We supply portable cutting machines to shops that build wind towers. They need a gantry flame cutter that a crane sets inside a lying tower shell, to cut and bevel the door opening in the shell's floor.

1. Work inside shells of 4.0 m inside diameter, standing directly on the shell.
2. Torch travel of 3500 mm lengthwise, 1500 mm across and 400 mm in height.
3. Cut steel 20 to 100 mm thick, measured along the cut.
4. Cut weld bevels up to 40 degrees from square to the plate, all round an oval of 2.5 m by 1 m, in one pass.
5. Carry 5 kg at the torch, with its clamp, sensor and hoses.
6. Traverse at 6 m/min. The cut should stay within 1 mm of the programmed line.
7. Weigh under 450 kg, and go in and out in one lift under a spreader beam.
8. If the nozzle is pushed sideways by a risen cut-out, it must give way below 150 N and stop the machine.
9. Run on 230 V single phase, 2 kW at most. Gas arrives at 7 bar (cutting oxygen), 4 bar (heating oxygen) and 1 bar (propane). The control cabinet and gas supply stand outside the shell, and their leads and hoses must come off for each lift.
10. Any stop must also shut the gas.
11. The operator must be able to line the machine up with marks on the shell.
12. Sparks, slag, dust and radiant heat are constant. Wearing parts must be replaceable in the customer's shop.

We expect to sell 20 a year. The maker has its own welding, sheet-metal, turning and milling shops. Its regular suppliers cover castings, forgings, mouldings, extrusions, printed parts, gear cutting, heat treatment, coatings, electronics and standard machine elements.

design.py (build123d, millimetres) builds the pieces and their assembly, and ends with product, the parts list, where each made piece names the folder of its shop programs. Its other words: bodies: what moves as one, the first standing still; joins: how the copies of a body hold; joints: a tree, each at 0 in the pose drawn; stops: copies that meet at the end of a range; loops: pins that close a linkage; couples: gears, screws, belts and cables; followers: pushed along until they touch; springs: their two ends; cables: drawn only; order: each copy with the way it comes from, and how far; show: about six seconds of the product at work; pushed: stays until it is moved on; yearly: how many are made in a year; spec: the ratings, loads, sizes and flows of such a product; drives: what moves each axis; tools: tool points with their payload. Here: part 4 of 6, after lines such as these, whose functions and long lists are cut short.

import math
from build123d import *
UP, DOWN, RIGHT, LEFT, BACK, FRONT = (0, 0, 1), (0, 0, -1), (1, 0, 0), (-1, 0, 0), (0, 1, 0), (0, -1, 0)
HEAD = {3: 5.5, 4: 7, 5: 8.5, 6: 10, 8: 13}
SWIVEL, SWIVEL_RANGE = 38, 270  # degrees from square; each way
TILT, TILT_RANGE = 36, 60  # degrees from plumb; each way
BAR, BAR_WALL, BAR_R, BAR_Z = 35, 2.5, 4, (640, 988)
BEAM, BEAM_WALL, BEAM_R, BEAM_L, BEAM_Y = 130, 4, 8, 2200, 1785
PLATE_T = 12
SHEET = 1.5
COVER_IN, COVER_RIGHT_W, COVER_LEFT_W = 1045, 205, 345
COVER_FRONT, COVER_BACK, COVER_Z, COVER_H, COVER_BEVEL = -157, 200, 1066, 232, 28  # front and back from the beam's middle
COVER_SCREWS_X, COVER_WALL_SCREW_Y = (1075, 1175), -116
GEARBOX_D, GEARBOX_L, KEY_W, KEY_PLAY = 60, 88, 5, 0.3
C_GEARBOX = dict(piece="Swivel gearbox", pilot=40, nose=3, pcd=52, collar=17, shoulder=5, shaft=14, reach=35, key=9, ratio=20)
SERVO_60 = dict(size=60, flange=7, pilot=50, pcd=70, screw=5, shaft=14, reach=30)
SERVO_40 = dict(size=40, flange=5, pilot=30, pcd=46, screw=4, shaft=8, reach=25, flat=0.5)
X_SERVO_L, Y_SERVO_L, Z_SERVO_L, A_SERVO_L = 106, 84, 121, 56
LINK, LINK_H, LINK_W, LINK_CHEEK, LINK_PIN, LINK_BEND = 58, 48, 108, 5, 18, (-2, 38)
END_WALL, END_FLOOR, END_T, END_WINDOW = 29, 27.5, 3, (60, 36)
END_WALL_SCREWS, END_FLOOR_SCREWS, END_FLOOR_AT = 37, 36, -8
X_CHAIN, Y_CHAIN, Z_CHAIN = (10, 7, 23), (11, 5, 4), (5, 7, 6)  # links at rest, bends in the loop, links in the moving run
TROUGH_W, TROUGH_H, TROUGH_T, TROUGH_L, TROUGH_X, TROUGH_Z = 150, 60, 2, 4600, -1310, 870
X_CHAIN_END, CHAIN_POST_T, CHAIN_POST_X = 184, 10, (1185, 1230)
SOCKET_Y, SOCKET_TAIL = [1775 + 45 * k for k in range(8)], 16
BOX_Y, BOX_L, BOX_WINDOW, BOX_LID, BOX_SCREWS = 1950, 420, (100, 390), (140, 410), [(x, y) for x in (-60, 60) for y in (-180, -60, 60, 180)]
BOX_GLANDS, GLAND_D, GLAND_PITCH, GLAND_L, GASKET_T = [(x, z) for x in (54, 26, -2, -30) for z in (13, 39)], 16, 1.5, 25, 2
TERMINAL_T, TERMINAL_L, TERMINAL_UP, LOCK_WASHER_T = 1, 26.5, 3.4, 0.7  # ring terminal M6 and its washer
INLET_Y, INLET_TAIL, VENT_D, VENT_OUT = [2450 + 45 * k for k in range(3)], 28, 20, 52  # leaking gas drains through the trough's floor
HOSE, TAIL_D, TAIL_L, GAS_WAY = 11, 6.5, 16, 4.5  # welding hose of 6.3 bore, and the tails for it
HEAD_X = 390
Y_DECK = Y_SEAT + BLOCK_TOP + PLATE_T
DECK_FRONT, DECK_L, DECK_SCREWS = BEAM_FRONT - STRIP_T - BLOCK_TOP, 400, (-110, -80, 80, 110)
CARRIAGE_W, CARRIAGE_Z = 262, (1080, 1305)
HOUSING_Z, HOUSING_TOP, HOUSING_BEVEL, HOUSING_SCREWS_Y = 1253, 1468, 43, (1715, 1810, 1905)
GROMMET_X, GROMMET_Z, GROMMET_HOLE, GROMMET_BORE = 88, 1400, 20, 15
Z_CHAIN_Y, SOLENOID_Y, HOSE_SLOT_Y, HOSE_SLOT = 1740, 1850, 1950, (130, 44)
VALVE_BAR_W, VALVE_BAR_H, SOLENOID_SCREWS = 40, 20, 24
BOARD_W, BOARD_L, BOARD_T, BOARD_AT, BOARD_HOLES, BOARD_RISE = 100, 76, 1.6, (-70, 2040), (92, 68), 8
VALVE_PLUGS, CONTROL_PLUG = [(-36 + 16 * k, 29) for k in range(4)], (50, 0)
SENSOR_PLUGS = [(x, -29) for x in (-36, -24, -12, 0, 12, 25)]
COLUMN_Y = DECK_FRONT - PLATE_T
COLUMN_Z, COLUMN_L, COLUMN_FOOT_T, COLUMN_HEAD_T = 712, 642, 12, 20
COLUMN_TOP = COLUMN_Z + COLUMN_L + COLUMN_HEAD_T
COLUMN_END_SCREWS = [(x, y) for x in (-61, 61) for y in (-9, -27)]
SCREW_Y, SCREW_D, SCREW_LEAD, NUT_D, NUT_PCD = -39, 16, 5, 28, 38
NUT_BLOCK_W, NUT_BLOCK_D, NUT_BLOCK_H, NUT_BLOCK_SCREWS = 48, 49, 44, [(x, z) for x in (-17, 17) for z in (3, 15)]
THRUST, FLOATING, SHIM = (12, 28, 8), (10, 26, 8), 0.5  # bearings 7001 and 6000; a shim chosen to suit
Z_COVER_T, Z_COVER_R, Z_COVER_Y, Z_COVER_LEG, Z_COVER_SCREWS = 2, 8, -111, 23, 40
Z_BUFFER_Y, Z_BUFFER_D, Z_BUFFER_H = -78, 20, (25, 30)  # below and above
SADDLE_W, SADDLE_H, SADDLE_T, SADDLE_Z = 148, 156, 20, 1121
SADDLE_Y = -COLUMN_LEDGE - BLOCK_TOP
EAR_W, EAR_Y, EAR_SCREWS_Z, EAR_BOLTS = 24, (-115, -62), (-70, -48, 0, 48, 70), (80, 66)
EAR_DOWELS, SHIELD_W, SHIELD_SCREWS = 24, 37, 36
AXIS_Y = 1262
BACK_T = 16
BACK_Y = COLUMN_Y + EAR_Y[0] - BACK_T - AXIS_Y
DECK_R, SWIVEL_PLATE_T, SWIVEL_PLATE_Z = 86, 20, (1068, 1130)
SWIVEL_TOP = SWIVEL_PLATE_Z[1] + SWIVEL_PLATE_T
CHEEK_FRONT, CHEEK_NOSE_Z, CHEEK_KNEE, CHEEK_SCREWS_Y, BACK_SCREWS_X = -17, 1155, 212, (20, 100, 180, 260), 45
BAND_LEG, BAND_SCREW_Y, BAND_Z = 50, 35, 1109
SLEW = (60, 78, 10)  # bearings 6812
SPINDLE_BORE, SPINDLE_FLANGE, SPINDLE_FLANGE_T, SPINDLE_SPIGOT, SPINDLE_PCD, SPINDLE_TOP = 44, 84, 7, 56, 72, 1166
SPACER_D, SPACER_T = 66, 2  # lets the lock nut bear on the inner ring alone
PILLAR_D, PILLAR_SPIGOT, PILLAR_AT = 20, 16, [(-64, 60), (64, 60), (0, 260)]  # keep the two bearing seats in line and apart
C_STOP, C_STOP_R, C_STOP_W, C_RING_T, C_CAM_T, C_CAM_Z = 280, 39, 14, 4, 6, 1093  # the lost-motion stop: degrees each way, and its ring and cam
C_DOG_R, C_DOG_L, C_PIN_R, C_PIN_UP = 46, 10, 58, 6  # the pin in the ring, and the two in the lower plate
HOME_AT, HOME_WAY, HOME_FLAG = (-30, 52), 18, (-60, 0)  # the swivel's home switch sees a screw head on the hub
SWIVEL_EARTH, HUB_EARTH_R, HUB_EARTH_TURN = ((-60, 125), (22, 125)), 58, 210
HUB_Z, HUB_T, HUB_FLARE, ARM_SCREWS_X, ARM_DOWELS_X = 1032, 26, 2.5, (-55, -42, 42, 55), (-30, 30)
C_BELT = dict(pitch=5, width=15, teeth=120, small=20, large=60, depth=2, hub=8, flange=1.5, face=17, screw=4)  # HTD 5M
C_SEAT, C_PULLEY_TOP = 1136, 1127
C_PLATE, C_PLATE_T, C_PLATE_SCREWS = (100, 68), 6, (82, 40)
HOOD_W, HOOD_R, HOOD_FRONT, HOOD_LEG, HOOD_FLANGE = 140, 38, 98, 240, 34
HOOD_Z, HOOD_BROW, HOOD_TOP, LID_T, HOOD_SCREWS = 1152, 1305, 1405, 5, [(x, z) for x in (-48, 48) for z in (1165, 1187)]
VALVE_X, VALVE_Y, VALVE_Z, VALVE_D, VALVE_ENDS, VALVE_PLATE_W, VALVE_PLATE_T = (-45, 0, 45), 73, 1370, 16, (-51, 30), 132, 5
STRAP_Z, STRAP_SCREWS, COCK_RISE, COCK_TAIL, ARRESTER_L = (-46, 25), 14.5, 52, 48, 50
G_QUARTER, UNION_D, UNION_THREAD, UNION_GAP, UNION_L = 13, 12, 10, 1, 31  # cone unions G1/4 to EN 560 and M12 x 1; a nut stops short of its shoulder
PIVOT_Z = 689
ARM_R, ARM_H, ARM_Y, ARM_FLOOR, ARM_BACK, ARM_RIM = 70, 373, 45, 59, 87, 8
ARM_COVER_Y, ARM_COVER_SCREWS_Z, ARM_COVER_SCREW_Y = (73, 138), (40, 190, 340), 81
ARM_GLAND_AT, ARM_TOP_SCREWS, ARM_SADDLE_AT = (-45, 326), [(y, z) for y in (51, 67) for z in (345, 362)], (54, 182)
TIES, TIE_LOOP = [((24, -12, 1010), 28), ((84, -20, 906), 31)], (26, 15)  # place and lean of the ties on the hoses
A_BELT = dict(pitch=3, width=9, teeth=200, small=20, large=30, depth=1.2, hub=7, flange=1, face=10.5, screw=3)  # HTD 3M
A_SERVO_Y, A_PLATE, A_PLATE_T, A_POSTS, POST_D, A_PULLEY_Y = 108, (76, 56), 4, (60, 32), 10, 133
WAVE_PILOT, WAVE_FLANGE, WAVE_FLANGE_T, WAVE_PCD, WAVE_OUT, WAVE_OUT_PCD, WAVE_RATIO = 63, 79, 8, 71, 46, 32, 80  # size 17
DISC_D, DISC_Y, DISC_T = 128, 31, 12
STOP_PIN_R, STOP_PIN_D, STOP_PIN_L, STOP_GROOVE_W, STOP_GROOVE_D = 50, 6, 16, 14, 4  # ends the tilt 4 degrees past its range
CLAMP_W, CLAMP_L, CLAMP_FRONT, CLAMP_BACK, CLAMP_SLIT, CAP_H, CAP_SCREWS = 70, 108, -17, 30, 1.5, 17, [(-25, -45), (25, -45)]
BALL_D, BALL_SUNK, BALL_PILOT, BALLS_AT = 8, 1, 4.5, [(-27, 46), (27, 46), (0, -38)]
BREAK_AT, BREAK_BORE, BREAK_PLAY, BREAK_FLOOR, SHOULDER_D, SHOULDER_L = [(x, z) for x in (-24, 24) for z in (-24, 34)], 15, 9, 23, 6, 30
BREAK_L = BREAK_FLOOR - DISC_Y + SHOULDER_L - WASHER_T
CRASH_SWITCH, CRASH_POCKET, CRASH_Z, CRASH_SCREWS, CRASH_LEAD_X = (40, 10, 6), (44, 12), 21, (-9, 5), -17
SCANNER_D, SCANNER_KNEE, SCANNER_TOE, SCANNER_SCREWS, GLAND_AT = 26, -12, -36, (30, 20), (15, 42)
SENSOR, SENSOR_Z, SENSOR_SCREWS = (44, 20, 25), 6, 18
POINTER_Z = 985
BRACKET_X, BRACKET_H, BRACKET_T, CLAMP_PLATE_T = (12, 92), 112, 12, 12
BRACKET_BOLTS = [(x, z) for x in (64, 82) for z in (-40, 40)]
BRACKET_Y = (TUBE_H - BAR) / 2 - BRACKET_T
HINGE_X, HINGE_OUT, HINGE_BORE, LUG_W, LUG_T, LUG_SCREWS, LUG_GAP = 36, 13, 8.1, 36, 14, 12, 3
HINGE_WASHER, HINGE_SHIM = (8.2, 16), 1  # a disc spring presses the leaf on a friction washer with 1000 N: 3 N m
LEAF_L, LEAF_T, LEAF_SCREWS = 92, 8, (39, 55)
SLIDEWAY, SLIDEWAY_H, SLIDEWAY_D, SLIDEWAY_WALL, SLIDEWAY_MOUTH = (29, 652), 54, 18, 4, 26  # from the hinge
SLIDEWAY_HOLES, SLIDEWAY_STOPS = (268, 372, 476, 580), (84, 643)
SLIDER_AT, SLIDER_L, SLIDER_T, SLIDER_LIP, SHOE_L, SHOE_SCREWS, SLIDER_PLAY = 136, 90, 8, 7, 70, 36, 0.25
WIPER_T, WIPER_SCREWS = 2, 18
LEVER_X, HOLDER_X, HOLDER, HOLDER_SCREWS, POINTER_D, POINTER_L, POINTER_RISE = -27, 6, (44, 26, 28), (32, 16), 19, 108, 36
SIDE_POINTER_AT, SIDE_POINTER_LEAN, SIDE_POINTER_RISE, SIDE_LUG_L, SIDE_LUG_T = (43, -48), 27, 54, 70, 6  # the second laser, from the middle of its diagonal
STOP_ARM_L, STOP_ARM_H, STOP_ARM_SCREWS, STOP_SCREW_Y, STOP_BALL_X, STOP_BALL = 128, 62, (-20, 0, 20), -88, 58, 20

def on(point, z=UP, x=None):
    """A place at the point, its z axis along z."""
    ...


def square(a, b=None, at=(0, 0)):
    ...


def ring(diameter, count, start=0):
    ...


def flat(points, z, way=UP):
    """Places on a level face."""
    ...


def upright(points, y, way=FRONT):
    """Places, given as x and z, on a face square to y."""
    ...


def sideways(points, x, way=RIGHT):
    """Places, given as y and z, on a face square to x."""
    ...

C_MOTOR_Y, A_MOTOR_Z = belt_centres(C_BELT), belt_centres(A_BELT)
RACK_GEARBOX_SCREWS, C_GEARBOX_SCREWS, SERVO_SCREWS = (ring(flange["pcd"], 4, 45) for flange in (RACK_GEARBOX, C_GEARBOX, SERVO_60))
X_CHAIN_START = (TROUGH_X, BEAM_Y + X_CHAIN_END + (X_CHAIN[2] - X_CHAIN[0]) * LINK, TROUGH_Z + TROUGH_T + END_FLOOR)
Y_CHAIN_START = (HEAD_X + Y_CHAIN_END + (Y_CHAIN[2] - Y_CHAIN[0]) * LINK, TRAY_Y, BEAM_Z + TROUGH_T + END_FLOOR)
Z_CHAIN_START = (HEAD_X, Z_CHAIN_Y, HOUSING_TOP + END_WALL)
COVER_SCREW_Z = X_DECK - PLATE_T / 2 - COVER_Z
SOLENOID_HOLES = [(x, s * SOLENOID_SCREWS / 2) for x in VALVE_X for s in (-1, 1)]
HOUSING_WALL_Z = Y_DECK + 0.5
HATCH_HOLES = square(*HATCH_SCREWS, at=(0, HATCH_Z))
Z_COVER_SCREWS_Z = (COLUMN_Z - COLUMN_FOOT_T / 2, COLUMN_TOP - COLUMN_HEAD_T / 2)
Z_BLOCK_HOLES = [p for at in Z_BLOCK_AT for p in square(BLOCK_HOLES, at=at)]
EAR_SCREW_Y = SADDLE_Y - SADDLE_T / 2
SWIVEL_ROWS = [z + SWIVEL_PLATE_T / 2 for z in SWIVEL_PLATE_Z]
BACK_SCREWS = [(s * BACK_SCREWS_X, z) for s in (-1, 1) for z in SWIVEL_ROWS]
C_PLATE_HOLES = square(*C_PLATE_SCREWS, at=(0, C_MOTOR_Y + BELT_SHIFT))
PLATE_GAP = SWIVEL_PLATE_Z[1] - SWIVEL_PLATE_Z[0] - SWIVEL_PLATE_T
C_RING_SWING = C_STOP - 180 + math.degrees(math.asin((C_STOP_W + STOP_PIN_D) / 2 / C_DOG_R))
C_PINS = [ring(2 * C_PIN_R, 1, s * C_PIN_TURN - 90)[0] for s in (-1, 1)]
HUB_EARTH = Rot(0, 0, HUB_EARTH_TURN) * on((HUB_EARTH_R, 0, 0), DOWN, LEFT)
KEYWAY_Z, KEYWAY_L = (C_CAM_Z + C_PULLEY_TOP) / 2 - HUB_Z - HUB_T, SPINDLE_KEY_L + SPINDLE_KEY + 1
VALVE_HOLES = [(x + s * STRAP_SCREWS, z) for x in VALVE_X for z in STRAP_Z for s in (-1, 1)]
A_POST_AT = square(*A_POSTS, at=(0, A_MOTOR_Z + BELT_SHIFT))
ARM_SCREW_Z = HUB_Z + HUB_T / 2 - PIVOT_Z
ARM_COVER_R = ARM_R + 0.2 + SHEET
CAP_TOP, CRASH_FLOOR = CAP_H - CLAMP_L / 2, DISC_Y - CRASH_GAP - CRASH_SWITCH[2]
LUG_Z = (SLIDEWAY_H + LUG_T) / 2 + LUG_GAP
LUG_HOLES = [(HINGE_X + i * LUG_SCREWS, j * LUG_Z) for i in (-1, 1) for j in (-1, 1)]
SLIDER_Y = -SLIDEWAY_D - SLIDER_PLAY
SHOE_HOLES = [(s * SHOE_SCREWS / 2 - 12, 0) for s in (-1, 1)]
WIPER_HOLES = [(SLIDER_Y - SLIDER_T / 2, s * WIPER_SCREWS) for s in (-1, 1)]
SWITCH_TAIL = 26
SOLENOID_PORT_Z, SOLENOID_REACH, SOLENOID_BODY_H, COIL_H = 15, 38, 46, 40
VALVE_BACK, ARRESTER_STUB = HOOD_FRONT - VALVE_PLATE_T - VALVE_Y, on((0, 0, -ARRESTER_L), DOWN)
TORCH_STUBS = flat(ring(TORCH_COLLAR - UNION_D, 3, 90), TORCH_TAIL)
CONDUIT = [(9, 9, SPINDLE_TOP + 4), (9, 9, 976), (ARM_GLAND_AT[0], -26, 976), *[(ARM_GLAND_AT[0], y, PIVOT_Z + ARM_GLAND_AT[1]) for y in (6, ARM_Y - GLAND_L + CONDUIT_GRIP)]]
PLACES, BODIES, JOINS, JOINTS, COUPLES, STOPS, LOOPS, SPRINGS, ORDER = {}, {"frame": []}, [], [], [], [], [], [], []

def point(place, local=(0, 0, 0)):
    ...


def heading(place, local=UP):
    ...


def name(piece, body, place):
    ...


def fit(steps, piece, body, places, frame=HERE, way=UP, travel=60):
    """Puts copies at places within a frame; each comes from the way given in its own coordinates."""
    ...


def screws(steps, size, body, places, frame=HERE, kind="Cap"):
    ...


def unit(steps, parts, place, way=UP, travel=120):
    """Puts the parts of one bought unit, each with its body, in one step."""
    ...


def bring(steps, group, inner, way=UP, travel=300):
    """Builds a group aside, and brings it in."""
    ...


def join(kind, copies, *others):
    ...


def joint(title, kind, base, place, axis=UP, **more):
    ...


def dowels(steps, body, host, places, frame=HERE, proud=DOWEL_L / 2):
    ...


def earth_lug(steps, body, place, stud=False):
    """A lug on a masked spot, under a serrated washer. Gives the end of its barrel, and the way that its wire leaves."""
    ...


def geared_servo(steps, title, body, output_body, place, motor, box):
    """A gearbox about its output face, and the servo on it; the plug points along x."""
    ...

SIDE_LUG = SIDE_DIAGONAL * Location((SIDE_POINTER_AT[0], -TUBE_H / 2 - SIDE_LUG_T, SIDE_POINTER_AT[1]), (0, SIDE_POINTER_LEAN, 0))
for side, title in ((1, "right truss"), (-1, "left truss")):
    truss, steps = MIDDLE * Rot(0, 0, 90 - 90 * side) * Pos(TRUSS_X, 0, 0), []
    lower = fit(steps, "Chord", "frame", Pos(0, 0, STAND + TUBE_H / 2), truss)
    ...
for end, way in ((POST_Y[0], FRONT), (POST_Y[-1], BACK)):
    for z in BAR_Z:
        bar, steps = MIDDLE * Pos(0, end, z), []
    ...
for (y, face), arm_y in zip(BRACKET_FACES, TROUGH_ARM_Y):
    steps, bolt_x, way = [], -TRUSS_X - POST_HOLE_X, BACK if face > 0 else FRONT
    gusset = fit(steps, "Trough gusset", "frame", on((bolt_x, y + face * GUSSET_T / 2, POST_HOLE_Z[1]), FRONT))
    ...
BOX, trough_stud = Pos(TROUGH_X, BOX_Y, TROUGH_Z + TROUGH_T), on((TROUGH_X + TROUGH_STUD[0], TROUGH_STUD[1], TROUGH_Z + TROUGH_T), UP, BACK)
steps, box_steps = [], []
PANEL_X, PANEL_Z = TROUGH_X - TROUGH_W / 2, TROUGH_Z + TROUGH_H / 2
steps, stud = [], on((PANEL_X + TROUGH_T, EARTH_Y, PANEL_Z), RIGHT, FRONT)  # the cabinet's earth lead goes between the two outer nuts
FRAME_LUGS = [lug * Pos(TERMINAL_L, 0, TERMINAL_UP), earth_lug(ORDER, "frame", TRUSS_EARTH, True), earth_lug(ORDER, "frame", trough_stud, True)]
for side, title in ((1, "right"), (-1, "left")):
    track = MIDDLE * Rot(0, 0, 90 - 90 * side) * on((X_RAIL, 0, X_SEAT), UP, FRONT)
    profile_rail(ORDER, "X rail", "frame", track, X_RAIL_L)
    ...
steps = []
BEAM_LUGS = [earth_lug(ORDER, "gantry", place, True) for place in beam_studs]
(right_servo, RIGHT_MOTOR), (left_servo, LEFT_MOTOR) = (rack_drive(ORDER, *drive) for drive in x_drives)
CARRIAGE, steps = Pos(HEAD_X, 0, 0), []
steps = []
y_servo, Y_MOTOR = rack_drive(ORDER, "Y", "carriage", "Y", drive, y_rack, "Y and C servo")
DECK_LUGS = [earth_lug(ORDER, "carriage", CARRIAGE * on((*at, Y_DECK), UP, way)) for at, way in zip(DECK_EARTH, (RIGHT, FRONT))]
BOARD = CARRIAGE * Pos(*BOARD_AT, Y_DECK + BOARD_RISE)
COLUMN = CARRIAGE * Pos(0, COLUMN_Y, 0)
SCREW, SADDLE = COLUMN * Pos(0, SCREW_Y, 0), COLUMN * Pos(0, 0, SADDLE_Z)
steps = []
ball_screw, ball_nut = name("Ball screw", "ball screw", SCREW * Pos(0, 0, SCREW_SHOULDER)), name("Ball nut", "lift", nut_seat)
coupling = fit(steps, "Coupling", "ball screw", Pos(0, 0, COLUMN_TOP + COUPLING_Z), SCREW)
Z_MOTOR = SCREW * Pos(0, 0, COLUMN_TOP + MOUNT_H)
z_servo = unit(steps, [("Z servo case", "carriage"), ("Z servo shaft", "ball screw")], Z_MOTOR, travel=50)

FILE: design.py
screws(ORDER, "M5x30", "carriage", flat(COLUMN_END_SCREWS, COLUMN_TOP), COLUMN)
steps = []
fit(steps, "Column foot", "carriage", Pos(0, 0, COLUMN_Z - COLUMN_FOOT_T), COLUMN)
fit(steps, "Lower lift buffer", "carriage", Pos(0, Z_BUFFER_Y, COLUMN_Z), COLUMN)
floating = unit(steps, [("Floating bearing outer ring", "carriage"), ("Floating bearing inner ring", "ball screw")], SCREW * Pos(0, 0, COLUMN_Z - FLOATING[2]), travel=20)
bring(ORDER, "column foot", steps, DOWN, 50)
screws(ORDER, "M5x25", "carriage", flat(COLUMN_END_SCREWS, COLUMN_Z - COLUMN_FOOT_T, DOWN), COLUMN)
join("clamp", coupling, ball_screw, z_servo[1])
join("press", floating[0], "Column foot-1")
COUPLES.append({"follows": "ball screw", "drive": "Z", "ratio": -360 / SCREW_LEAD, "between": [ball_screw, ball_nut], "unit": True})
steps, ear_dowels = [], [(EAR_SCREW_Y, s * EAR_DOWELS) for s in (-1, 1)]
dowels(steps, "lift", fit(steps, "Saddle", "lift", Pos(0, SADDLE_Y, 0), SADDLE), sideways(ear_dowels, SADDLE_W / 2) + sideways(ear_dowels, -SADDLE_W / 2, LEFT), SADDLE)
bring(ORDER, "saddle", steps, FRONT, 80)
screws(ORDER, "M4x16", "lift", upright(Z_BLOCK_HOLES, SADDLE_Y - SADDLE_T + 8), SADDLE)
screws(ORDER, "M5x25", "lift", upright(NUT_BLOCK_SCREWS, SADDLE_Y - SADDLE_T + 5.5), SADDLE)
for turn in (0, 180):
    ear, steps = SADDLE * Rot(0, turn, 0) * Pos(SADDLE_W / 2, 0, 0), []
    title = fit(steps, "Saddle ear", "lift", ear)
    dowels(steps, "lift", title, upright([(EAR_W / 2, 0)], EAR_Y[0]), ear)
    fit(steps, "Spark shield", "lift", Pos(0, EAR_Y[1], 0), ear, BACK)
    screws(steps, "M4x10", "lift", upright([(EAR_W / 2, s * SHIELD_SCREWS) for s in (-1, 1)], EAR_Y[1] + SHEET, BACK), ear, "Button")
    bring(ORDER, title.lower(), steps, heading(ear, RIGHT), 80)
    screws(ORDER, "M5x30", "lift", sideways([(EAR_SCREW_Y, z) for z in EAR_SCREWS_Z], EAR_W - 5.5), ear)
fit(ORDER, "Column cover", "carriage", Pos(0, 0, COLUMN_Z - COLUMN_FOOT_T), COLUMN, FRONT)
screws(ORDER, "M4x10", "carriage", upright([(s * Z_COVER_SCREWS, z) for s in (-1, 1) for z in Z_COVER_SCREWS_Z], Z_COVER_Y - Z_COVER_T), COLUMN, "Button")

# The head, built on a bench: spindle and tilt arm first
AXIS = Pos(HEAD_X, AXIS_Y, 0)
TURNED = AXIS * Rot(0, 0, SWIVEL)
ARM = TURNED * Pos(0, 0, PIVOT_Z)
TORCH = ARM * Rot(0, -TILT, 0)
joint("C", "hinge", "lift", AXIS * Pos(0, 0, SWIVEL_PLATE_Z[0]), moves="swivel", range=[-SWIVEL_RANGE - SWIVEL, SWIVEL_RANGE - SWIVEL])
joint("A", "hinge", "swivel", ARM * Pos(0, ARM_Y, 0), FRONT, moves="torch", range=[-TILT_RANGE - TILT, TILT_RANGE - TILT])
head = []
dowels(head, "swivel", fit(head, "Swivel hub", "swivel", Pos(0, 0, HUB_Z), TURNED), upright([(x, ARM_SCREW_Z) for x in ARM_DOWELS_X], ARM_Y, BACK), ARM)
screws(head, "M5x12", "swivel", flat([HOME_FLAG], HUB_Z + HUB_T), TURNED)
HUB_LUG = earth_lug(head, "swivel", TURNED * Pos(0, 0, HUB_Z) * HUB_EARTH)
fit(head, "Spindle", "swivel", Pos(0, 0, HUB_Z + HUB_T), TURNED)
screws(head, "M5x25", "swivel", flat(ring(SPINDLE_PCD, 6), HUB_Z + 7, DOWN), TURNED)
fit(head, "Tilt arm", "swivel", ARM, way=BACK)
arm_gland = fit(head, "Arm gland", "swivel", upright([ARM_GLAND_AT], ARM_Y)[0], ARM, travel=20)
screws(head, "M6x25", "swivel", upright([(x, ARM_SCREW_Z) for x in ARM_SCREWS_X], ARM_FLOOR, BACK), ARM)
wave_seat = on((0, ARM_FLOOR, 0), BACK)
wave = [name("Tilt reducer case", "swivel", ARM * wave_seat), name("Tilt reducer output", "torch", TORCH * wave_seat), name("Tilt reducer input", "tilt input", ARM * wave_seat)]
head.append({"put": wave, "from": heading(ARM, BACK), "travel": 60})
screws(head, "M4x16", "swivel", flat(ring(WAVE_PCD, 6), WAVE_FLANGE_T), ARM * wave_seat)
steps, A_MOTOR = [], ARM * on((0, A_SERVO_Y, A_MOTOR_Z), FRONT, UP)
fit(steps, "Tilt motor plate", "swivel", Pos(0, A_SERVO_Y, A_MOTOR_Z), ARM)
a_servo = unit(steps, [("A servo case", "swivel"), ("A servo shaft", "tilt rotor")], A_MOTOR, travel=40)
screws(steps, "M4x10", "swivel", flat(ring(SERVO_40["pcd"], 4, 45), SERVO_40["flange"]), A_MOTOR)
fit(head, "Motor post", "swivel", upright(A_POST_AT, ARM_FLOOR, BACK), ARM)
bring(head, "tilt motor", steps, heading(ARM, BACK), 80)
screws(head, "M4x60", "swivel", upright(A_POST_AT, A_SERVO_Y + A_PLATE_T, BACK), ARM)
a_pulleys = []
for piece, body, z in (("Tilt motor pulley", "tilt rotor", A_MOTOR_Z), ("Tilt input pulley", "tilt input", 0)):
    mount = ARM * on((0, A_PULLEY_Y, z), BACK)
    a_pulleys.append(fit(head, piece, body, mount, travel=30))
    screws(head, "M3x4", body, [on((0, SERVO_40["flat"] - SERVO_40["shaft"] / 2 - 4, -A_BELT["hub"] / 2), FRONT)], mount, "Set")
    joint(body, "hinge", "swivel", mount)
a_belt = name("Tilt belt", "swivel", ARM * on((0, A_PULLEY_Y - A_BELT["hub"] - A_BELT["flange"] - A_BELT["face"] / 2, 0), FRONT))
head.append({"put": [a_belt], "in_place": "wound"})  # endless: it is slipped over the flanges with the motor slack
COUPLES.append({"follows": "tilt input", "drive": "A", "ratio": WAVE_RATIO, "between": [wave[2], wave[1]], "unit": True})
COUPLES.append({"follows": "tilt rotor", "drive": "tilt input", "between": a_pulleys, "belt": a_belt})
steps = []
join("weld", fit(steps, "Arm cover", "swivel", ARM), fit(steps, "Arm cover back", "swivel", ARM, way=BACK))
bring(head, "arm cover", steps, heading(ARM, BACK), 90)
screws(head, "M4x8", "swivel", [p for s, way in ((1, RIGHT), (-1, LEFT)) for p in sideways([(ARM_COVER_SCREW_Y, z) for z in ARM_COVER_SCREWS_Z], s * ARM_COVER_R, way)], ARM, "Button")
screws(head, "M3x4", "swivel", sideways(ARM_TOP_SCREWS, ARM_R) + sideways(ARM_TOP_SCREWS, -ARM_R, LEFT), ARM, "Button")
tie_saddle = ARM * sideways([ARM_SADDLE_AT], ARM_R)[0]
fit(head, "Tie saddle", "swivel", tie_saddle, travel=15)
screws(head, "M4x10", "swivel", Pos(0, 0, 3), tie_saddle)
disc = TORCH * on((0, DISC_Y, 0), BACK)
steps = []
tilt_disc = fit(steps, "Tilt disc", "torch", disc)
join("press", [fit(steps, "Stop pin", "torch", Pos(0, STOP_PIN_R, 1), disc, travel=20), *fit(steps, "Seat ball", "torch", upright(BALLS_AT, DISC_Y + BALL_SUNK), TORCH, travel=10)], tilt_disc)
bring(head, "tilt disc", steps, heading(disc, DOWN), 60)

screws(head, "M5x16", "torch", flat(ring(WAVE_OUT_PCD, 6), 5.5, DOWN), disc)
steps, crash_switch = [], TORCH * on((0, CRASH_FLOOR, CRASH_Z), BACK)
clamp = fit(steps, "Torch clamp", "torch", TORCH)
fit(steps, "Crash switch", "torch", crash_switch, travel=15)
screws(steps, "M3x8", "torch", flat([(x, 0) for x in CRASH_SCREWS], CRASH_SWITCH[2] - 3), crash_switch)
bring(head, "torch clamp", steps, heading(TORCH, FRONT), 60)
fit(head, "Breakaway spring", "torch", upright(BREAK_AT, BREAK_FLOOR), TORCH)
fit(head, "Spring seat", "torch", upright(BREAK_AT, BREAK_FLOOR - BREAK_L), TORCH)
fit(head, "Shoulder screw", "torch", upright(BREAK_AT, DISC_Y), TORCH, travel=70)
torch = unit(head, [("Torch", "torch"), ("Cutting nozzle", "torch")], TORCH, UP, 280)
join("clamp", [clamp, fit(head, "Torch cap", "torch", TORCH, way=FRONT)], torch[0])
screws(head, "M5x25", "torch", upright(CAP_SCREWS, CLAMP_FRONT + 5.5), TORCH)
TORCH_UNIONS = [TORCH * stub * Pos(0, 0, UNION_GAP) for stub in TORCH_STUBS]
fit(head, "Hose union", "torch", TORCH_UNIONS, travel=15)
fit(head, "Laser scanner", "torch", Pos(0, CLAMP_FRONT, SENSOR_Z), TORCH, FRONT)
screws(head, "M3x25", "torch", upright([(s * SENSOR_SCREWS, SENSOR_Z) for s in (-1, 1)], CLAMP_FRONT - SENSOR[1]), TORCH)
fit(head, "Scanner housing", "torch", Pos(0, CLAMP_FRONT, 0), TORCH, FRONT)
screws(head, "M4x35", "torch", upright([(s * SCANNER_SCREWS[0], SCANNER_SCREWS[1]) for s in (-1, 1)], CLAMP_FRONT - SCANNER_D), TORCH)
GLAND = TORCH * upright([GLAND_AT], CLAMP_FRONT - SCANNER_D)[0]
fit(head, "Cable gland", "torch", GLAND)

# The swivel housing goes over the spindle
slew = [("Swivel bearing outer ring", "lift"), ("Swivel bearing inner ring", "swivel")]
steps, lower_top = [], SWIVEL_PLATE_Z[0] + SWIVEL_PLATE_T
lower_plate = fit(steps, "Lower swivel plate", "lift", Pos(0, 0, SWIVEL_PLATE_Z[0]), AXIS)
join("press", unit(steps, slew, AXIS * Pos(0, 0, SWIVEL_PLATE_Z[0]), DOWN, 20)[0], lower_plate)
c_pins = fit(steps, "Stop pin", "lift", flat(C_PINS, lower_top + C_PIN_UP - STOP_PIN_L), AXIS, travel=20)
join("press", c_pins, lower_plate)
fit(steps, "Swivel pillar", "lift", flat(PILLAR_AT, lower_top + PLATE_GAP / 2), AXIS, travel=30)
HOME_SWITCH = AXIS * Pos(*HOME_AT, lower_top)
fit(steps, "Home switch", "lift", HOME_SWITCH, travel=30)
bring(head, "lower swivel plate", steps, travel=120)
fit(head, "Lower inner sleeve", "swivel", Pos(0, 0, SWIVEL_PLATE_Z[0] + SLEW[2]), AXIS, travel=100)
steps, ring_seat = [], AXIS * Location((0, 0, lower_top), (0, 0, 180))
stop_ring, ring_pin = fit(steps, "Stop ring", "stop ring", ring_seat), fit(steps, "Ring pin", "stop ring", Pos(0, C_DOG_R, 0), ring_seat, travel=15)
join("press", ring_pin, stop_ring)
bring(head, "stop ring", steps, travel=100)
fit(head, "Spindle key", "swivel", Pos(0, 0, HUB_Z + HUB_T + KEYWAY_Z), TURNED, RIGHT, 10)
stop_cam = fit(head, "Stop cam", "swivel", Pos(0, 0, C_CAM_Z), TURNED, travel=90)
large_pulley = fit(head, "Spindle pulley", "swivel", Pos(0, 0, C_PULLEY_TOP), TURNED, travel=90)
fit(head, "Upper inner sleeve", "swivel", Pos(0, 0, C_PULLEY_TOP), AXIS)
joint("stop ring", "hinge", "lift", ring_seat, range=[-C_RING_SWING, C_RING_SWING])
STOPS += [{"joint": "stop ring", "at": s * C_RING_SWING, "between": [stop_ring, pin]} for s, pin in zip((-1, 1), c_pins)]
steps = []
upper_plate = fit(steps, "Upper swivel plate", "lift", Pos(0, 0, SWIVEL_PLATE_Z[1]), AXIS)
join("press", unit(steps, slew, AXIS * Pos(0, 0, SWIVEL_TOP - SLEW[2]), travel=20)[0], upper_plate)
bring(head, "upper swivel plate", steps, travel=60)
fit(head, "Bearing spacer", "swivel", Pos(0, 0, SWIVEL_TOP), AXIS)
fit(head, "Spindle lock nut", "swivel", Pos(0, 0, SWIVEL_TOP + SPACER_T), AXIS)  # clamps both inner rings, the sleeves, cam and pulley
SWIVEL_LUGS = [earth_lug(head, "lift", AXIS * on((*at, SWIVEL_TOP), UP, way)) for at, way in zip(SWIVEL_EARTH, (BACK, FRONT))]
steps, c_seat = [], AXIS * Pos(0, C_MOTOR_Y, C_SEAT + C_PLATE_T)
fit(steps, "Swivel motor plate", "lift", Pos(0, 0, -C_PLATE_T), c_seat)
joint("swivel pulley", "hinge", "lift", c_seat)
c_servo, c_output = geared_servo(steps, "swivel", "lift", "swivel pulley", (c_seat * Rot(0, 0, -90), c_seat), "Y and C servo", C_GEARBOX)
C_MOTOR = c_seat * Location((0, 0, GEARBOX_L), (0, 0, -90))
screws(steps, "M5x16", "lift", flat(C_GEARBOX_SCREWS, -C_PLATE_T, DOWN), c_seat)
small_pulley = fit(steps, "Swivel motor pulley", "swivel pulley", Pos(0, C_MOTOR_Y, C_PULLEY_TOP), AXIS, DOWN)
screws(steps, "M4x5", "swivel pulley", [on((0, C_MOTOR_Y - C_GEARBOX["shaft"] / 2 - 5, C_PULLEY_TOP - C_BELT["hub"] / 2), FRONT)], AXIS, "Set")
bring(head, "swivel drive", steps, travel=100)
screws(head, "M5x12", "lift", flat(C_PLATE_HOLES, C_SEAT + C_PLATE_T), AXIS)
c_belt = name("Swivel belt", "lift", AXIS * Pos(0, 0, C_PULLEY_TOP - C_BELT["hub"] - C_BELT["flange"] - C_BELT["face"] / 2))
head.append({"put": [c_belt], "in_place": "wound"})  # endless: it lies round the spindle before the upper plate goes on, and is only slipped on here
COUPLES.insert(-1, {"follows": "swivel pulley", "drive": "C", "between": [small_pulley, large_pulley], "belt": c_belt})
conduit = name("Lead conduit", "swivel", TURNED)
head.append({"put": [conduit], "in_place": "threaded"})
join("press", conduit, arm_gland)
TIE_PLACES = [TURNED * Location(at, (0, -lean, 0)) for at, lean in TIES]
fit(head, "Cable tie", "swivel", TIE_PLACES, way=FRONT)
steps = []
band = fit(steps, "Guard band", "lift", Pos(0, 0, BAND_Z), AXIS)
join("press", fit(steps, "Clinch nut", "lift", [on((s * (DECK_R - SHEET), BAND_SCREW_Y, BAND_Z), way) for s, way in ((1, LEFT), (-1, RIGHT))], AXIS, travel=10), band)
bring(head, "guard band", steps, FRONT, 150)
for side, way, piece in ((1, RIGHT, "Right cheek"), (-1, LEFT, "Left cheek")):
    fit(head, piece, "lift", Pos(side * DECK_R, 0, SWIVEL_PLATE_Z[0]), AXIS, way)
    screws(head, "M5x20", "lift", sideways([(y, z) for y in CHEEK_SCREWS_Y for z in SWIVEL_ROWS], side * (DECK_R + PLATE_T - 5.5), way), AXIS)
    screws(head, "M4x12", "lift", sideways([(BAND_SCREW_Y, BAND_Z)], side * (DECK_R + PLATE_T - 4.5), way), AXIS)
fit(head, "Head back plate", "lift", Pos(0, BACK_Y, SADDLE_Z), AXIS, BACK)
screws(head, "M6x25", "lift", upright(BACK_SCREWS, BACK_Y + BACK_T - 6.5, BACK), AXIS)
bring(ORDER, "head", head, FRONT, 100)  # it hangs on the two dowels while its screws go in
for side in (-1, 1):
    pair = [name("Cap screw M6x30", "lift", AXIS * place) for place in upright([(s * EAR_BOLTS[0], SADDLE_Z + side * EAR_BOLTS[1]) for s in (-1, 1)], BACK_Y)]
    ORDER.append({"put": pair, "path": [[0, -40, 0], [0, 0, side * 520]]})

# The hood with the three gas trains: cutting oxygen, heating oxygen, propane
steps = []
hood = fit(steps, "Hood", "lift", Pos(0, 0, HOOD_Z), AXIS)
join("weld", [fit(steps, "Hood lid", "lift", Pos(0, 0, HOOD_TOP), AXIS), fit(steps, "Valve plate", "lift", Pos(0, HOOD_FRONT - VALVE_PLATE_T, VALVE_Z), AXIS, FRONT)], hood)
TRAINS = [AXIS * Pos(x, VALVE_Y, VALVE_Z) for x in VALVE_X]
for train, gas in zip(TRAINS, ("Oxygen", "Oxygen", "Fuel")):
    valve = name("Needle valve", "lift", train)
    steps.append({"put": [valve, name("Handwheel", "lift", train * on((0, -30, 0), FRONT))], "from": list(FRONT), "travel": 60})
    join("clamp", fit(steps, "Valve strap", "lift", [Pos(0, 0, z) for z in STRAP_Z], train, FRONT), valve)
    cock = train * Pos(0, 0, COCK_RISE)
    steps.append({"put": [name("Shut off cock", "lift", cock), name(f"{gas} knob", "lift", cock * on((0, -19, 0), FRONT))], "from": list(UP), "travel": 30})
    fit(steps, "Hose clip", "lift", on((0, 0, COCK_TAIL - TAIL_L / 2), UP, BACK), cock, travel=20)
screws(steps, "M4x6", "lift", upright(VALVE_HOLES, HOOD_FRONT - VALVE_PLATE_T - SHEET), AXIS * Pos(0, 0, VALVE_Z), "Button")
ARRESTERS = [train * Pos(0, 0, VALVE_ENDS[0] - UNION_GAP) for train in TRAINS]
ARRESTER_UNIONS = [arrester * ARRESTER_STUB * Pos(0, 0, UNION_GAP) for arrester in ARRESTERS]
fit(steps, "Flashback arrester", "lift", ARRESTERS, way=DOWN, travel=20)
fit(steps, "Hose union", "lift", ARRESTER_UNIONS, travel=15)
bring(ORDER, "hood", steps, travel=200)
screws(ORDER, "M5x12", "lift", upright(HOOD_SCREWS, BACK_Y - SHEET), AXIS)


# The cable chains
def link_angles(chain, travel=0):
    """The direction of each link when the moving end has travelled so far."""
    resting, bends, moving = chain
    return [min(max((k + 1 - resting - travel / (2 * LINK)) * 180 / bends, 0), 180) for k in range(resting + bends - 1 + moving)]


def hinge_angles(chain, travel=0):
    angles = link_angles(chain, travel)
    return [b - a for a, b in zip([0, *angles], angles)]


def chain_start(steps, body, frame):
    return unit(steps, [("Chain start", body), ("Chain pins", body)], frame, RIGHT if frame is Z_FRAME else UP)


def cable_chain(title, chain, frame, fixed, moving):
    """Hangs the links on the fixed end; gives each body with its place, from end to end."""
    run, place, links = [(fixed, frame * Pos(-END_WALL - LINK / 2, 0, 0))], frame, []
    for k, angle in enumerate(hinge_angles(chain)):
        body, place = f"{title} link {k + 1}", place * Rot(0, -angle, 0)
        joint(body, "hinge", run[-1][0], place, FRONT, range=[limit - angle for limit in LINK_BEND], limp=True)
        links.append({"put": [name("Chain link", body, place), name("Chain pins", body, place * Pos(LINK, 0, 0))], "in_place": "threaded"})
        run.append((body, place))
        place = place * Pos(LINK, 0, 0)
    end = place * Rot(0, 0, 180)
    fit(ORDER, "Chain end", moving, end, way=RIGHT)
    screws(ORDER, "M5x10", moving, sideways([(s * END_WALL_SCREWS, 0) for s in (-1, 1)], END_T - END_WALL), end, "Button")
    ORDER.extend(links)  # a chain comes joined up and is laid in as one
    LOOPS.append({"between": [run[-1][0], moving], "at": point(place), "axis": heading(place, FRONT)})
    return [*run, (moving, place * Pos(END_WALL - LINK / 2, 0, 0)), (moving, place * Pos(END_WALL + CHAIN_POST_T + 4 - LINK / 2, 0, 0))]


X_FRAME, Y_FRAME, Z_FRAME = on(X_CHAIN_START, UP, BACK), on(Y_CHAIN_START), on(Z_CHAIN_START, FRONT, UP)
for body, frame in (("frame", X_FRAME), ("gantry", Y_FRAME)):
    chain_start(ORDER, body, frame)
    feet = [(END_FLOOR_AT, s * END_FLOOR_SCREWS) for s in (-1, 1)]
    screws(ORDER, "M5x12", body, flat(feet, END_T - END_FLOOR), frame)
    fit(ORDER, "Nut M5", body, flat(feet, -END_FLOOR - TROUGH_T, DOWN), frame, travel=14)
X_RUN, Y_RUN = cable_chain("X", X_CHAIN, X_FRAME, "frame", "gantry"), cable_chain("Y", Y_CHAIN, Y_FRAME, "gantry", "carriage")

# The red housing with the solenoid valves, and the red end covers
steps = []
housing = fit(steps, "Carriage housing", "carriage", Pos(0, DECK_FRONT, HOUSING_Z), CARRIAGE)
front_wall = fit(steps, "Housing front wall", "carriage", on((0, DECK_FRONT + SHEET, HOUSING_WALL_Z), FRONT), CARRIAGE)
rear = CARRIAGE * on((0, DECK_FRONT + DECK_L - SHEET, HOUSING_WALL_Z), BACK, LEFT)
rear_wall = fit(steps, "Housing rear wall", "carriage", rear)
join("weld", [front_wall, rear_wall], housing)
join("press", fit(steps, "Clinch nut", "carriage", flat(HATCH_HOLES, 0, DOWN), rear, travel=10), rear_wall)
join("snap", fit(steps, "Edge guard", "carriage", Pos(0, HOSE_SLOT_Y, HOUSING_TOP), CARRIAGE, travel=20), housing)
join("snap", fit(steps, "Grommet", "carriage", upright([(s * GROMMET_X, GROMMET_Z) for s in (-1, 1)], DECK_FRONT), CARRIAGE, travel=20), front_wall)
bar = CARRIAGE * Pos(0, SOLENOID_Y, HOUSING_TOP)
fit(steps, "Valve bar", "carriage", bar)
SOLENOIDS = [bar * Pos(x, 0, VALVE_BAR_H) for x in VALVE_X]
for valve in SOLENOIDS:
    unit(steps, [("Solenoid valve", "carriage"), ("Solenoid coil", "carriage"), ("Solenoid plug", "carriage")], valve)
    fit(steps, "Hose clip", "carriage", [on((0, s * (SOLENOID_REACH - TAIL_L / 2), SOLENOID_PORT_Z), way, UP) for s, way in ((1, BACK), (-1, FRONT))], valve, travel=20)
screws(steps, "M4x30", "carriage", flat(SOLENOID_HOLES, -SHEET, DOWN), bar)
chain_start(steps, "carriage", Z_FRAME)
screws(steps, "M5x12", "carriage", sideways([(s * END_WALL_SCREWS, 0) for s in (-1, 1)], END_T - END_WALL), Z_FRAME)
fit(steps, "Nut M5", "carriage", sideways([(s * END_WALL_SCREWS, 0) for s in (-1, 1)], -END_WALL - SHEET, LEFT), Z_FRAME, travel=14)
bring(ORDER, "carriage housing", steps, travel=320)
for side, way in ((1, RIGHT), (-1, LEFT)):
    screws(ORDER, "M5x10", "carriage", sideways([(y, Y_DECK - PLATE_T / 2) for y in HOUSING_SCREWS_Y], side * CARRIAGE_W / 2, way), CARRIAGE, "Button")
fit(ORDER, "Housing hatch", "carriage", Pos(0, 0, SHEET), rear, travel=20)
screws(ORDER, "M4x6", "carriage", flat(HATCH_HOLES, 2 * SHEET), rear, "Button")
Z_RUN = cable_chain("Z", Z_CHAIN, Z_FRAME, "carriage", "lift")
for side, piece, width in ((1, "Right cover", COVER_RIGHT_W), (-1, "Left cover", COVER_LEFT_W)):
    steps = []
    cover = fit(steps, piece, "gantry", Pos(side * COVER_IN, BEAM_Y, COVER_Z))
    seats = [on((side * x - SHEET / 2, BEAM_Y, COVER_Z), RIGHT) for x in (COVER_IN + SHEET / 2, COVER_IN + width - SHEET / 2)]
    walls = [fit(steps, wall, "gantry", place, way=FRONT, travel=COVER_H + 10) for wall, place in zip(("Cover inner wall", "Cover outer wall"), seats)]
    join("weld", walls, cover)
    if side < 0:
        join("clamp", fit(steps, "Cover edge guard", "gantry", seats[0], way=FRONT, travel=15), walls[0])
    bring(ORDER, piece.lower(), steps, travel=260)
    screws(ORDER, "M5x10", "gantry", sideways([(BEAM_Y + COVER_WALL_SCREW_Y, COVER_Z + COVER_SCREW_Z)], side * COVER_IN, LEFT if side > 0 else RIGHT), kind="Button")
    for y, way in ((COVER_FRONT, FRONT), (COVER_BACK, BACK)):
        screws(ORDER, "M5x10", "gantry", upright([(side * x, COVER_Z + COVER_SCREW_Z) for x in COVER_SCREWS_X], BEAM_Y + y, way), kind="Button")


# The pointers that line the frame up with the shell: one laser on the right truss, and one that slides on a hinged rail
def laser_pointer(steps, body, place, rise):
    fit(steps, "Pointer holder", body, place, way=FRONT, travel=30)
    screws(steps, "M3x30", body, upright(square(*HOLDER_SCREWS), -HOLDER[1] / 2), place)
    fit(steps, "Laser pointer", body, Pos(0, 0, rise), place, travel=POINTER_L)
    screws(steps, "M5x12", body, [on((POINTER_D / 2 + 12, 0, 0), RIGHT)], place, "Set")


SIDE_HOLDER = SIDE_LUG * Pos(0, -HOLDER[1] / 2, 0)
laser_pointer(ORDER, "frame", SIDE_HOLDER, SIDE_POINTER_RISE)
BRACKET = Pos(0, BRACKET_Y, POINTER_Z)
HINGE = BRACKET * Pos(HINGE_X, -HINGE_OUT, 0)
SLIDER = HINGE * Pos(SLIDER_AT, 0, 0)
HOLDER_AT = SLIDER * Pos(HOLDER_X, SLIDER_Y - SLIDER_T - HOLDER[1] / 2, 0)
fit(ORDER, "Pointer bracket", "frame", BRACKET, way=FRONT)
fit(ORDER, "Pointer clamp plate", "frame", Pos(0, BRACKET_T + BAR, 0), BRACKET, BACK)
screws(ORDER, "M6x55", "frame", upright(BRACKET_BOLTS, 0), BRACKET)
fit(ORDER, "Stop arm", "frame", Pos(BRACKET_X[0], BRACKET_T, 0), BRACKET, LEFT)
screws(ORDER, "M6x25", "frame", sideways([(BRACKET_T / 2, z) for z in STOP_ARM_SCREWS], BRACKET_X[0] - PLATE_T, LEFT), BRACKET)
steps = []
leaf = fit(steps, "Hinge leaf", "pointer rail", HINGE)
slideway = fit(steps, "Pointer rail", "pointer rail", HINGE, way=FRONT)
screws(steps, "M4x10", "pointer rail", upright([(x, 0) for x in LEAF_SCREWS], -SLIDEWAY_WALL), HINGE)
fit(steps, "Pointer shoe", "pointer", SLIDER, way=RIGHT, travel=SLIDEWAY[1] - SLIDER_AT + SHOE_L)
slide_stops = [screws(steps, size, "pointer rail", on((x, -SLIDEWAY_WALL, 0), FRONT), HINGE) for x, size in zip(SLIDEWAY_STOPS, ("M4x10", "M4x5"))]
fit(steps, "Pointer slider", "pointer", SLIDER, way=FRONT)
screws(steps, "M4x16", "pointer", upright(SHOE_HOLES, SLIDER_Y - SLIDER_T + 4.5), SLIDER)
fit(steps, "Slider wiper", "pointer", Pos(SLIDER_L / 2, 0, 0), SLIDER, FRONT)
screws(steps, "M3x8", "pointer", sideways(WIPER_HOLES, SLIDER_L / 2 + WIPER_T), SLIDER)
lever = fit(steps, "Clamping lever", "pointer", Pos(LEVER_X, -10, SLIDEWAY_H / 2 + 10), SLIDER)
laser_pointer(steps, "pointer", HOLDER_AT, POINTER_RISE)
above, below = HINGE * Pos(0, 0, SLIDEWAY_H / 2), HINGE * on((0, 0, -SLIDEWAY_H / 2), DOWN)
for piece, z in (("Hinge shim", 0), ("Disc spring", HINGE_SHIM), ("Hinge shim", LUG_GAP - HINGE_SHIM)):
    fit(steps, piece, "frame", Pos(0, 0, z), above, travel=20)
friction_washer = fit(steps, "Friction washer", "frame", below, travel=20)
for s, way in ((1, UP), (-1, DOWN)):
    fit(steps, "Hinge lug", "frame", Pos(0, 0, s * LUG_Z), HINGE, way, 20)
screws(steps, "M8x100", "frame", [Pos(0, 0, LUG_Z + LUG_T / 2)], HINGE)
fit(steps, "Hinge nut", "frame", on((0, 0, -LUG_Z - LUG_T / 2), DOWN), HINGE, travel=25)
bring(ORDER, "pointer", steps, FRONT, 100)
screws(ORDER, "M4x30", "frame", upright(LUG_HOLES, -HINGE_OUT - 9), BRACKET)  # once the nut has squeezed the disc spring
ball_place = on((STOP_BALL_X, STOP_SCREW_Y, POINTER_Z), RIGHT)
fit(ORDER, "Stop rod, thread lock", "frame", ball_place, way=DOWN, travel=90)
fit(ORDER, "Nut M8", "frame", on((BRACKET_X[0] - PLATE_T, STOP_SCREW_Y, POINTER_Z), LEFT), travel=30)
ball = fit(ORDER, "Ball knob", "frame", ball_place, travel=15)
fit(ORDER, "Star knob", "frame", on((0, 0, -70), DOWN), ball_place, travel=20)
to_ball = ball_place.position - HINGE.position
SWING = math.degrees(math.atan2(-to_ball.Y, to_ball.X) - math.asin((SLIDEWAY_WALL + STOP_BALL / 2) / to_ball.length))
SLIDE = [SLIDEWAY_STOPS[0] + (HEAD[4] + SHOE_L) / 2 - SLIDER_AT, SLIDEWAY_STOPS[1] - (HEAD[4] + SHOE_L) / 2 - SLIDER_AT]
FOLDED = -math.degrees(math.asin((BRACKET_T + HINGE_OUT - 1) / SLIDEWAY_STOPS[1]))
joint("pointer rail", "hinge", "frame", HINGE, DOWN, range=[FOLDED, SWING], holds_by=[friction_washer, leaf])  # to the stop screw as it is set; backed out, it allows 90 degrees
joint("pointer", "slide", "pointer rail", SLIDER * Pos(0, -SLIDEWAY_D / 2, 0), RIGHT, range=SLIDE, holds_by=[lever, slideway])
STOPS += [{"joint": "pointer rail", "at": at, "between": pair} for at, pair in ((FOLDED, [slide_stops[1], "End bar-2"]), (SWING, [slideway, ball]))]
STOPS += [{"joint": "pointer", "at": at, "between": ["Pointer shoe-1", stop]} for at, stop in zip(SLIDE, slide_stops)]


# ---------------------------------------------------------------- cables and hoses
def way(body, d, *corners):
    """Straight runs between the corners, and a bend of a little over three diameters at each."""
    points = [Vector(*c) for c in corners]
    runs = [(b - a).normalized() for a, b in zip(points, points[1:])]
    stations = [(points[0], runs[0])]
    for corner, before, after in zip(points[1:], runs, runs[1:]):
        reach = 3.2 * d * math.tan(math.radians(before.get_angle(after)) / 2)
        stations += [(corner - before * reach, before), (corner + after * reach, after)]
    return [[body, [round(v, 2) for v in at], [round(v, 4) + 0.0 for v in to]] for at, to in [*stations, (points[-1], runs[-1])]]


def hanging(body, frame, *points):
    """A free curve through the inner points; the first and the last only give it its lead."""
    at = [Vector(*point(frame, p)) for p in points]
    return [[body, [round(v, 2) for v in b], [round(v, 4) for v in ((b - a).normalized() + (c - b).normalized()).normalized()]] for a, b, c in zip(at, at[1:], at[2:])]


def lane(run, across, up):
    """One place in every link of a chain."""
    return [[body, point(place, (LINK / 2, across, up)), heading(place, RIGHT)] for body, place in run]


def cable(d, finish, *runs):
    stations = [s for run in runs for s in run]
    CABLES.append({"d": d, "finish": finish, "through": [b for a, b in zip([None, *stations], stations) if not a or math.dist(a[1], b[1]) > 2]})


def plug(motor, frame, length, lead=40):
    """A point before a servo's plug, and the plug."""
    return [point(motor, (0.72 * frame["size"] + out, 0, 0.75 * length)) for out in (lead, 0)]


def board_plug(at, rise=56):
    """A plug on the valve board, and a point above it."""
    return [point(BOARD, (*at, BOARD_T + up)) for up in (7, rise)]


def from_box(d, k, across, up, beside=(0, 0)):
    """From a socket through its gland, under the gas inlets and through the lengthwise chain."""
    chain, (x, _, z) = lane(X_RUN, across, up), point(BOX, (BOX_GLANDS[k][0] + beside[0], 0, BOX_GLANDS[k][1] + beside[1]))
    low = [(chain[0][1][0] - 22 * (up > 0), y, TROUGH_Z + 15) for y in (INLET_Y[0] - 50, INLET_Y[-1] + 40)]
    rise = (chain[0][1][0], chain[0][1][1] - 30, chain[0][1][2])
    return way("frame", d, (PANEL_X + SOCKET_TAIL, SOCKET_Y[k], PANEL_Z), (x, SOCKET_Y[k], z), (x, BOX_Y + BOX_L / 2 + GLAND_L + 20, z), *low, rise, chain[0][1]) + chain


def from_inlet(k, across, up):
    """From a hose tail in the trough through the lengthwise chain."""
    chain = lane(X_RUN, across, up)
    x, _, z = chain[0][1]
    return way("frame", HOSE, (PANEL_X + INLET_TAIL - TAIL_L, INLET_Y[k], PANEL_Z), (x, INLET_Y[k], PANEL_Z), (x, INLET_Y[k] + 80, z), chain[0][1]) + chain


def to_carriage(before, d, across, up):
    """On through the left cover, along the tray and through the cross chain."""
    chain = lane(Y_RUN, -across, -up)
    (x, _, z), (_, tray_y, tray_z), bend_y = before[-1][1], chain[0][1], BEAM_Y + 83 - across
    return before + way("gantry", d, before[-1][1], (x, bend_y, z), (-1040, bend_y, z), (-760, tray_y, z), (-600, tray_y, tray_z), chain[0][1]) + chain


def lead_to_carriage(k):
    across = (k - 3) * LANE
    return to_carriage(from_box(LEAD, k, across, LEAD_UP), LEAD, across, LEAD_UP)


def to_lift(run, d, across, up, *corners):
    """On through the red housing and the lift chain."""
    chain = lane(Z_RUN, across, up)
    x, y, _ = chain[0][1]
    return onward(run, "carriage", d, *corners, (x, y, 1380), chain[0][1]) + chain


def off_lug(lug, ahead=20):
    """The end of an earth lug's barrel, and a point ahead of it."""
    return [point(lug, (x, 0, 0)) for x in (0, ahead)]


def through_ties(across, deep):
    return [["swivel", point(tie, (across, deep, z)), heading(tie, DOWN)] for tie in TIE_PLACES for z in (3, -3)]


def onward(run, body, d, *corners):
    return run + way(body, d, run[-1][1], *corners)


def turn_at(run, x):
    """The corner at this x, straight ahead of a run that lies along x."""
    return (x, *run[-1][1][1:])


CABLES = []
BRAID, LEAD, WIRE, BOND, THIN = 8, 8, 5, 4.5, 3.5
SHEATH, EARTH, LEAD_UP, HOSE_UP, LANE = "black rubber", "green and yellow plastic", -8, 7, 8.5
X_TOP = point(X_RUN[-1][1], (LINK / 2, 0, LEAD_UP))[2]
IN_SPINDLE = [(-8, 1), (-3, -10), (7, -11), (15, -4), (-14, -8)]  # beside the conduit: three hoses, the scanner's lead, the earth lead


def down_spindle(k):
    return [point(AXIS, (*IN_SPINDLE[k], z)) for z in (SPINDLE_TOP + 18, SPINDLE_TOP - 10)]


def in_spindle(k):
    return [["swivel", point(TURNED, (*IN_SPINDLE[k], HUB_Z + 20)), list(DOWN)]]


# Gas: inlet, both chains, solenoid valve, lift chain, cock; then from the arrester through the spindle to the torch.
for k, finish in enumerate(("#2f74c0 rubber", "#2f74c0 rubber", "#c8283c rubber")):
    x, chain, across, root = HEAD_X + VALVE_X[k], lane(Z_RUN, 12 - 12 * k, 0)[2:-4], 12 * k - 22, SOLENOID_REACH - TAIL_L
    run = to_carriage(from_inlet(k, across, HOSE_UP), HOSE, across, HOSE_UP)
    port_z = HOUSING_TOP + VALVE_BAR_H + SOLENOID_PORT_Z
    cable(HOSE, finish, onward(run, "carriage", HOSE, turn_at(run, min(x, HEAD_X - 4 - 10 * k)), (x, HOSE_SLOT_Y, 1430), (x, HOSE_SLOT_Y, port_z), (x, SOLENOID_Y + root, port_z)))
    lane_x, front_y, cock = chain[0][1][0], chain[-1][1][1], point(TRAINS[k], (0, 0, COCK_RISE + COCK_TAIL - TAIL_L))
    rise = way("carriage", HOSE, (x, SOLENOID_Y - root, port_z), (x, SOLENOID_Y - 61, port_z), (lane_x, Z_CHAIN_Y, 1596), (lane_x, Z_CHAIN_Y, 1620))
    cable(HOSE, finish, rise, chain[1:-1], way("lift", HOSE, (lane_x, front_y, 1602), (lane_x, front_y, 1557), (x, cock[1], 1542), cock))
    tail, spread = point(ARRESTER_UNIONS[k], (0, 0, UNION_L)), 9 * (k - 1)
    cable(BRAID, "stainless steel", way("lift", BRAID, tail, (*tail[:2], tail[2] - 22), *down_spindle(k)), in_spindle(k), through_ties(8.2 * (k - 1), -2.5),
          hanging("swivel", TURNED, (84 + spread, -20, 906), (126 + spread, -24, 835), (134 + spread, -30, 765 - spread), (88, -34 + spread, 728), (34, -36 + spread, 752), (-4, -22 + spread, 826),
                  (-50, -8 + spread, 866), (-88, spread, 836), (-76, spread, 792)),
          [["torch", point(TORCH_UNIONS[k], (0, 0, UNION_L)), heading(TORCH, DOWN)]])

# Earth leads, 6 mm2: from the trough to the left truss, and from body to body through the chains and the spindle
ends = [off_lug(lug, 45) for lug in FRAME_LUGS]
cable(BOND, EARTH, way("frame", BOND, *ends[0], (TROUGH_X + TROUGH_W / 2, *ends[1][1][1:]), *ends[1][::-1]))
chain = lane(X_RUN, 19, 13)
run = way("frame", BOND, *ends[2], (TROUGH_X + 45, 2570, 925), (chain[0][1][0], 2640, chain[0][1][2]), chain[0][1]) + chain
cable(BOND, EARTH, onward(run, "gantry", BOND, (run[-1][1][0], BEAM_Y + 75, 1135), *off_lug(BEAM_LUGS[0], 60)[::-1]))
chain = lane(Y_RUN, -19, -HOSE_UP)
run = way("gantry", BOND, *off_lug(BEAM_LUGS[1], 45), (-700, chain[0][1][1], 1175), (-520, *chain[0][1][1:]), chain[0][1]) + chain
cable(BOND, EARTH, onward(run, "carriage", BOND, turn_at(run, 408), *off_lug(DECK_LUGS[0])[::-1]))
run = to_lift(way("carriage", BOND, *off_lug(DECK_LUGS[1], 5)), BOND, 25, -6, off_lug(DECK_LUGS[1], 25)[1], (412, 1790, 1330))
cable(BOND, EARTH, onward(run, "lift", BOND, (*run[-1][1][:2], 1362), (331, 1470, 1320), (331, 1460, 1200), *off_lug(SWIVEL_LUGS[0], 25)[::-1]))
cable(BOND, EARTH, way("lift", BOND, *off_lug(SWIVEL_LUGS[1]), (385, 1305, 1200), (368, 1270, 1204), *down_spindle(4)),
      way("swivel", BOND, in_spindle(4)[0][1], point(TURNED, (*IN_SPINDLE[4], HUB_Z - TERMINAL_UP)), point(HUB_LUG)))

# Servo leads, each with power, earth and encoder cores
run = from_box(LEAD, 6, 3 * LANE, LEAD_UP)
cable(LEAD, SHEATH, onward(run, "gantry", LEAD, (TROUGH_X - 3 * LANE, BEAM_Y, X_TOP), *plug(LEFT_MOTOR, SERVO_60, X_SERVO_L, 60)))

run, ahead = from_box(LEAD, 5, 2 * LANE, LEAD_UP), plug(RIGHT_MOTOR, SERVO_60, X_SERVO_L, 38)
cable(LEAD, SHEATH, onward(run, "gantry", LEAD, (TROUGH_X - 2 * LANE, BEAM_Y + 50, X_TOP), (ahead[0][0], BEAM_Y + 50, X_TOP), *ahead))  # through the beam
cable(LEAD, "grey rubber", lead_to_carriage(0), [["carriage", point(BOARD, (*CONTROL_PLUG, BOARD_T + 3.5)), list(LEFT)]])  # control lead
run = lead_to_carriage(1)
cable(LEAD, SHEATH, onward(run, "carriage", LEAD, turn_at(run, 362), (325, 1940, 1310), *plug(Y_MOTOR, SERVO_60, Y_SERVO_L, 50)))
run, hole = lead_to_carriage(4), (HEAD_X + GROMMET_X, GROMMET_Z + 3)
cable(LEAD, SHEATH, onward(run, "carriage", LEAD, turn_at(run, 396), (396, 1915, 1325), (hole[0], 1800, hole[1]), (hole[0], COLUMN_Y + SCREW_Y, hole[1]), *plug(Z_MOTOR, SERVO_60, Z_SERVO_L, 45)))
run = lead_to_carriage(2)
run = to_lift(run, LEAD, -25, -9, turn_at(run, 374), (374, 1915, 1325))
cable(LEAD, SHEATH, onward(run, "lift", LEAD, (*run[-1][1][:2], 1352), (HEAD_X, 1384, 1345), *plug(C_MOTOR, SERVO_60, Y_SERVO_L, 32)))
run = lead_to_carriage(3)
run, mouth = to_lift(run, LEAD, -25, 0, turn_at(run, 385), (385, 1915, 1325)), point(TURNED, CONDUIT[0])
in_arm = [(ARM_GLAND_AT[0], 120, CONDUIT[-1][2]), (54, 120, 1022), (54, 66, 1029), (0, 66, 1029)]
cable(LEAD, SHEATH, onward(run, "lift", LEAD, (*run[-1][1][:2], 1362), (436, 1462, 1310), (436, 1400, 1215), (*mouth[:2], mouth[2] + 30), mouth),
      way("swivel", LEAD, *[point(TURNED, corner) for corner in (*CONDUIT[:-1], *in_arm)], plug(A_MOTOR, SERVO_40, A_SERVO_L)[1]))

# Scanner, switches and solenoids; the crash switch is joined to the scanner's lead in the housing
run = to_lift(way("carriage", WIRE, *board_plug(SENSOR_PLUGS[5], 30)), WIRE, -25, 8, board_plug(SENSOR_PLUGS[5], 80)[1], (412, 1900, 1375))
cable(WIRE, "grey rubber", onward(run, "lift", WIRE, (*run[-1][1][:2], 1362), (444, 1470, 1305), (444, 1400, 1205), *down_spindle(3)), in_spindle(3), through_ties(0, 4.5),
      hanging("swivel", TURNED, (84, -15, 906), (130, -16, 835), (132, -34, 770), (84, -66, 738), (24, -84, 724), (-8, -76, 720)),
      [["torch", point(GLAND, (0, 0, 14)), heading(GLAND, DOWN)], ["torch", point(GLAND, (0, 0, -5)), heading(GLAND, DOWN)]],
      [["torch", point(TORCH, (GLAND_AT[0], CLAMP_FRONT - 6, z)), heading(TORCH, DOWN)] for z in (GLAND_AT[1] - 3 * WIRE, SENSOR_Z + SENSOR[2] / 2)])
corners = [(CRASH_LEAD_X, CRASH_FLOOR, CRASH_Z), *[(x, CLAMP_FRONT - 10, z) for x, z in ((CRASH_LEAD_X, CRASH_Z), (CRASH_LEAD_X, GLAND_AT[1]), GLAND_AT)]]
cable(2.5, SHEATH, way("torch", 2.5, *[point(TORCH, corner) for corner in corners], point(GLAND, (0, 0, -5))))
run = to_lift(way("carriage", THIN, *board_plug(SENSOR_PLUGS[4], 30)), THIN, 25, 8, board_plug(SENSOR_PLUGS[4], 80)[1], (376, 1900, 1375), (376, 1770, 1365))
cable(THIN, SHEATH, onward(run, "lift", THIN, (*run[-1][1][:2], 1362), (342, 1465, 1325), (342, 1400, 1215), point(HOME_SWITCH, (0, 0, 102)), point(HOME_SWITCH, (0, 0, SWITCH_TAIL))))
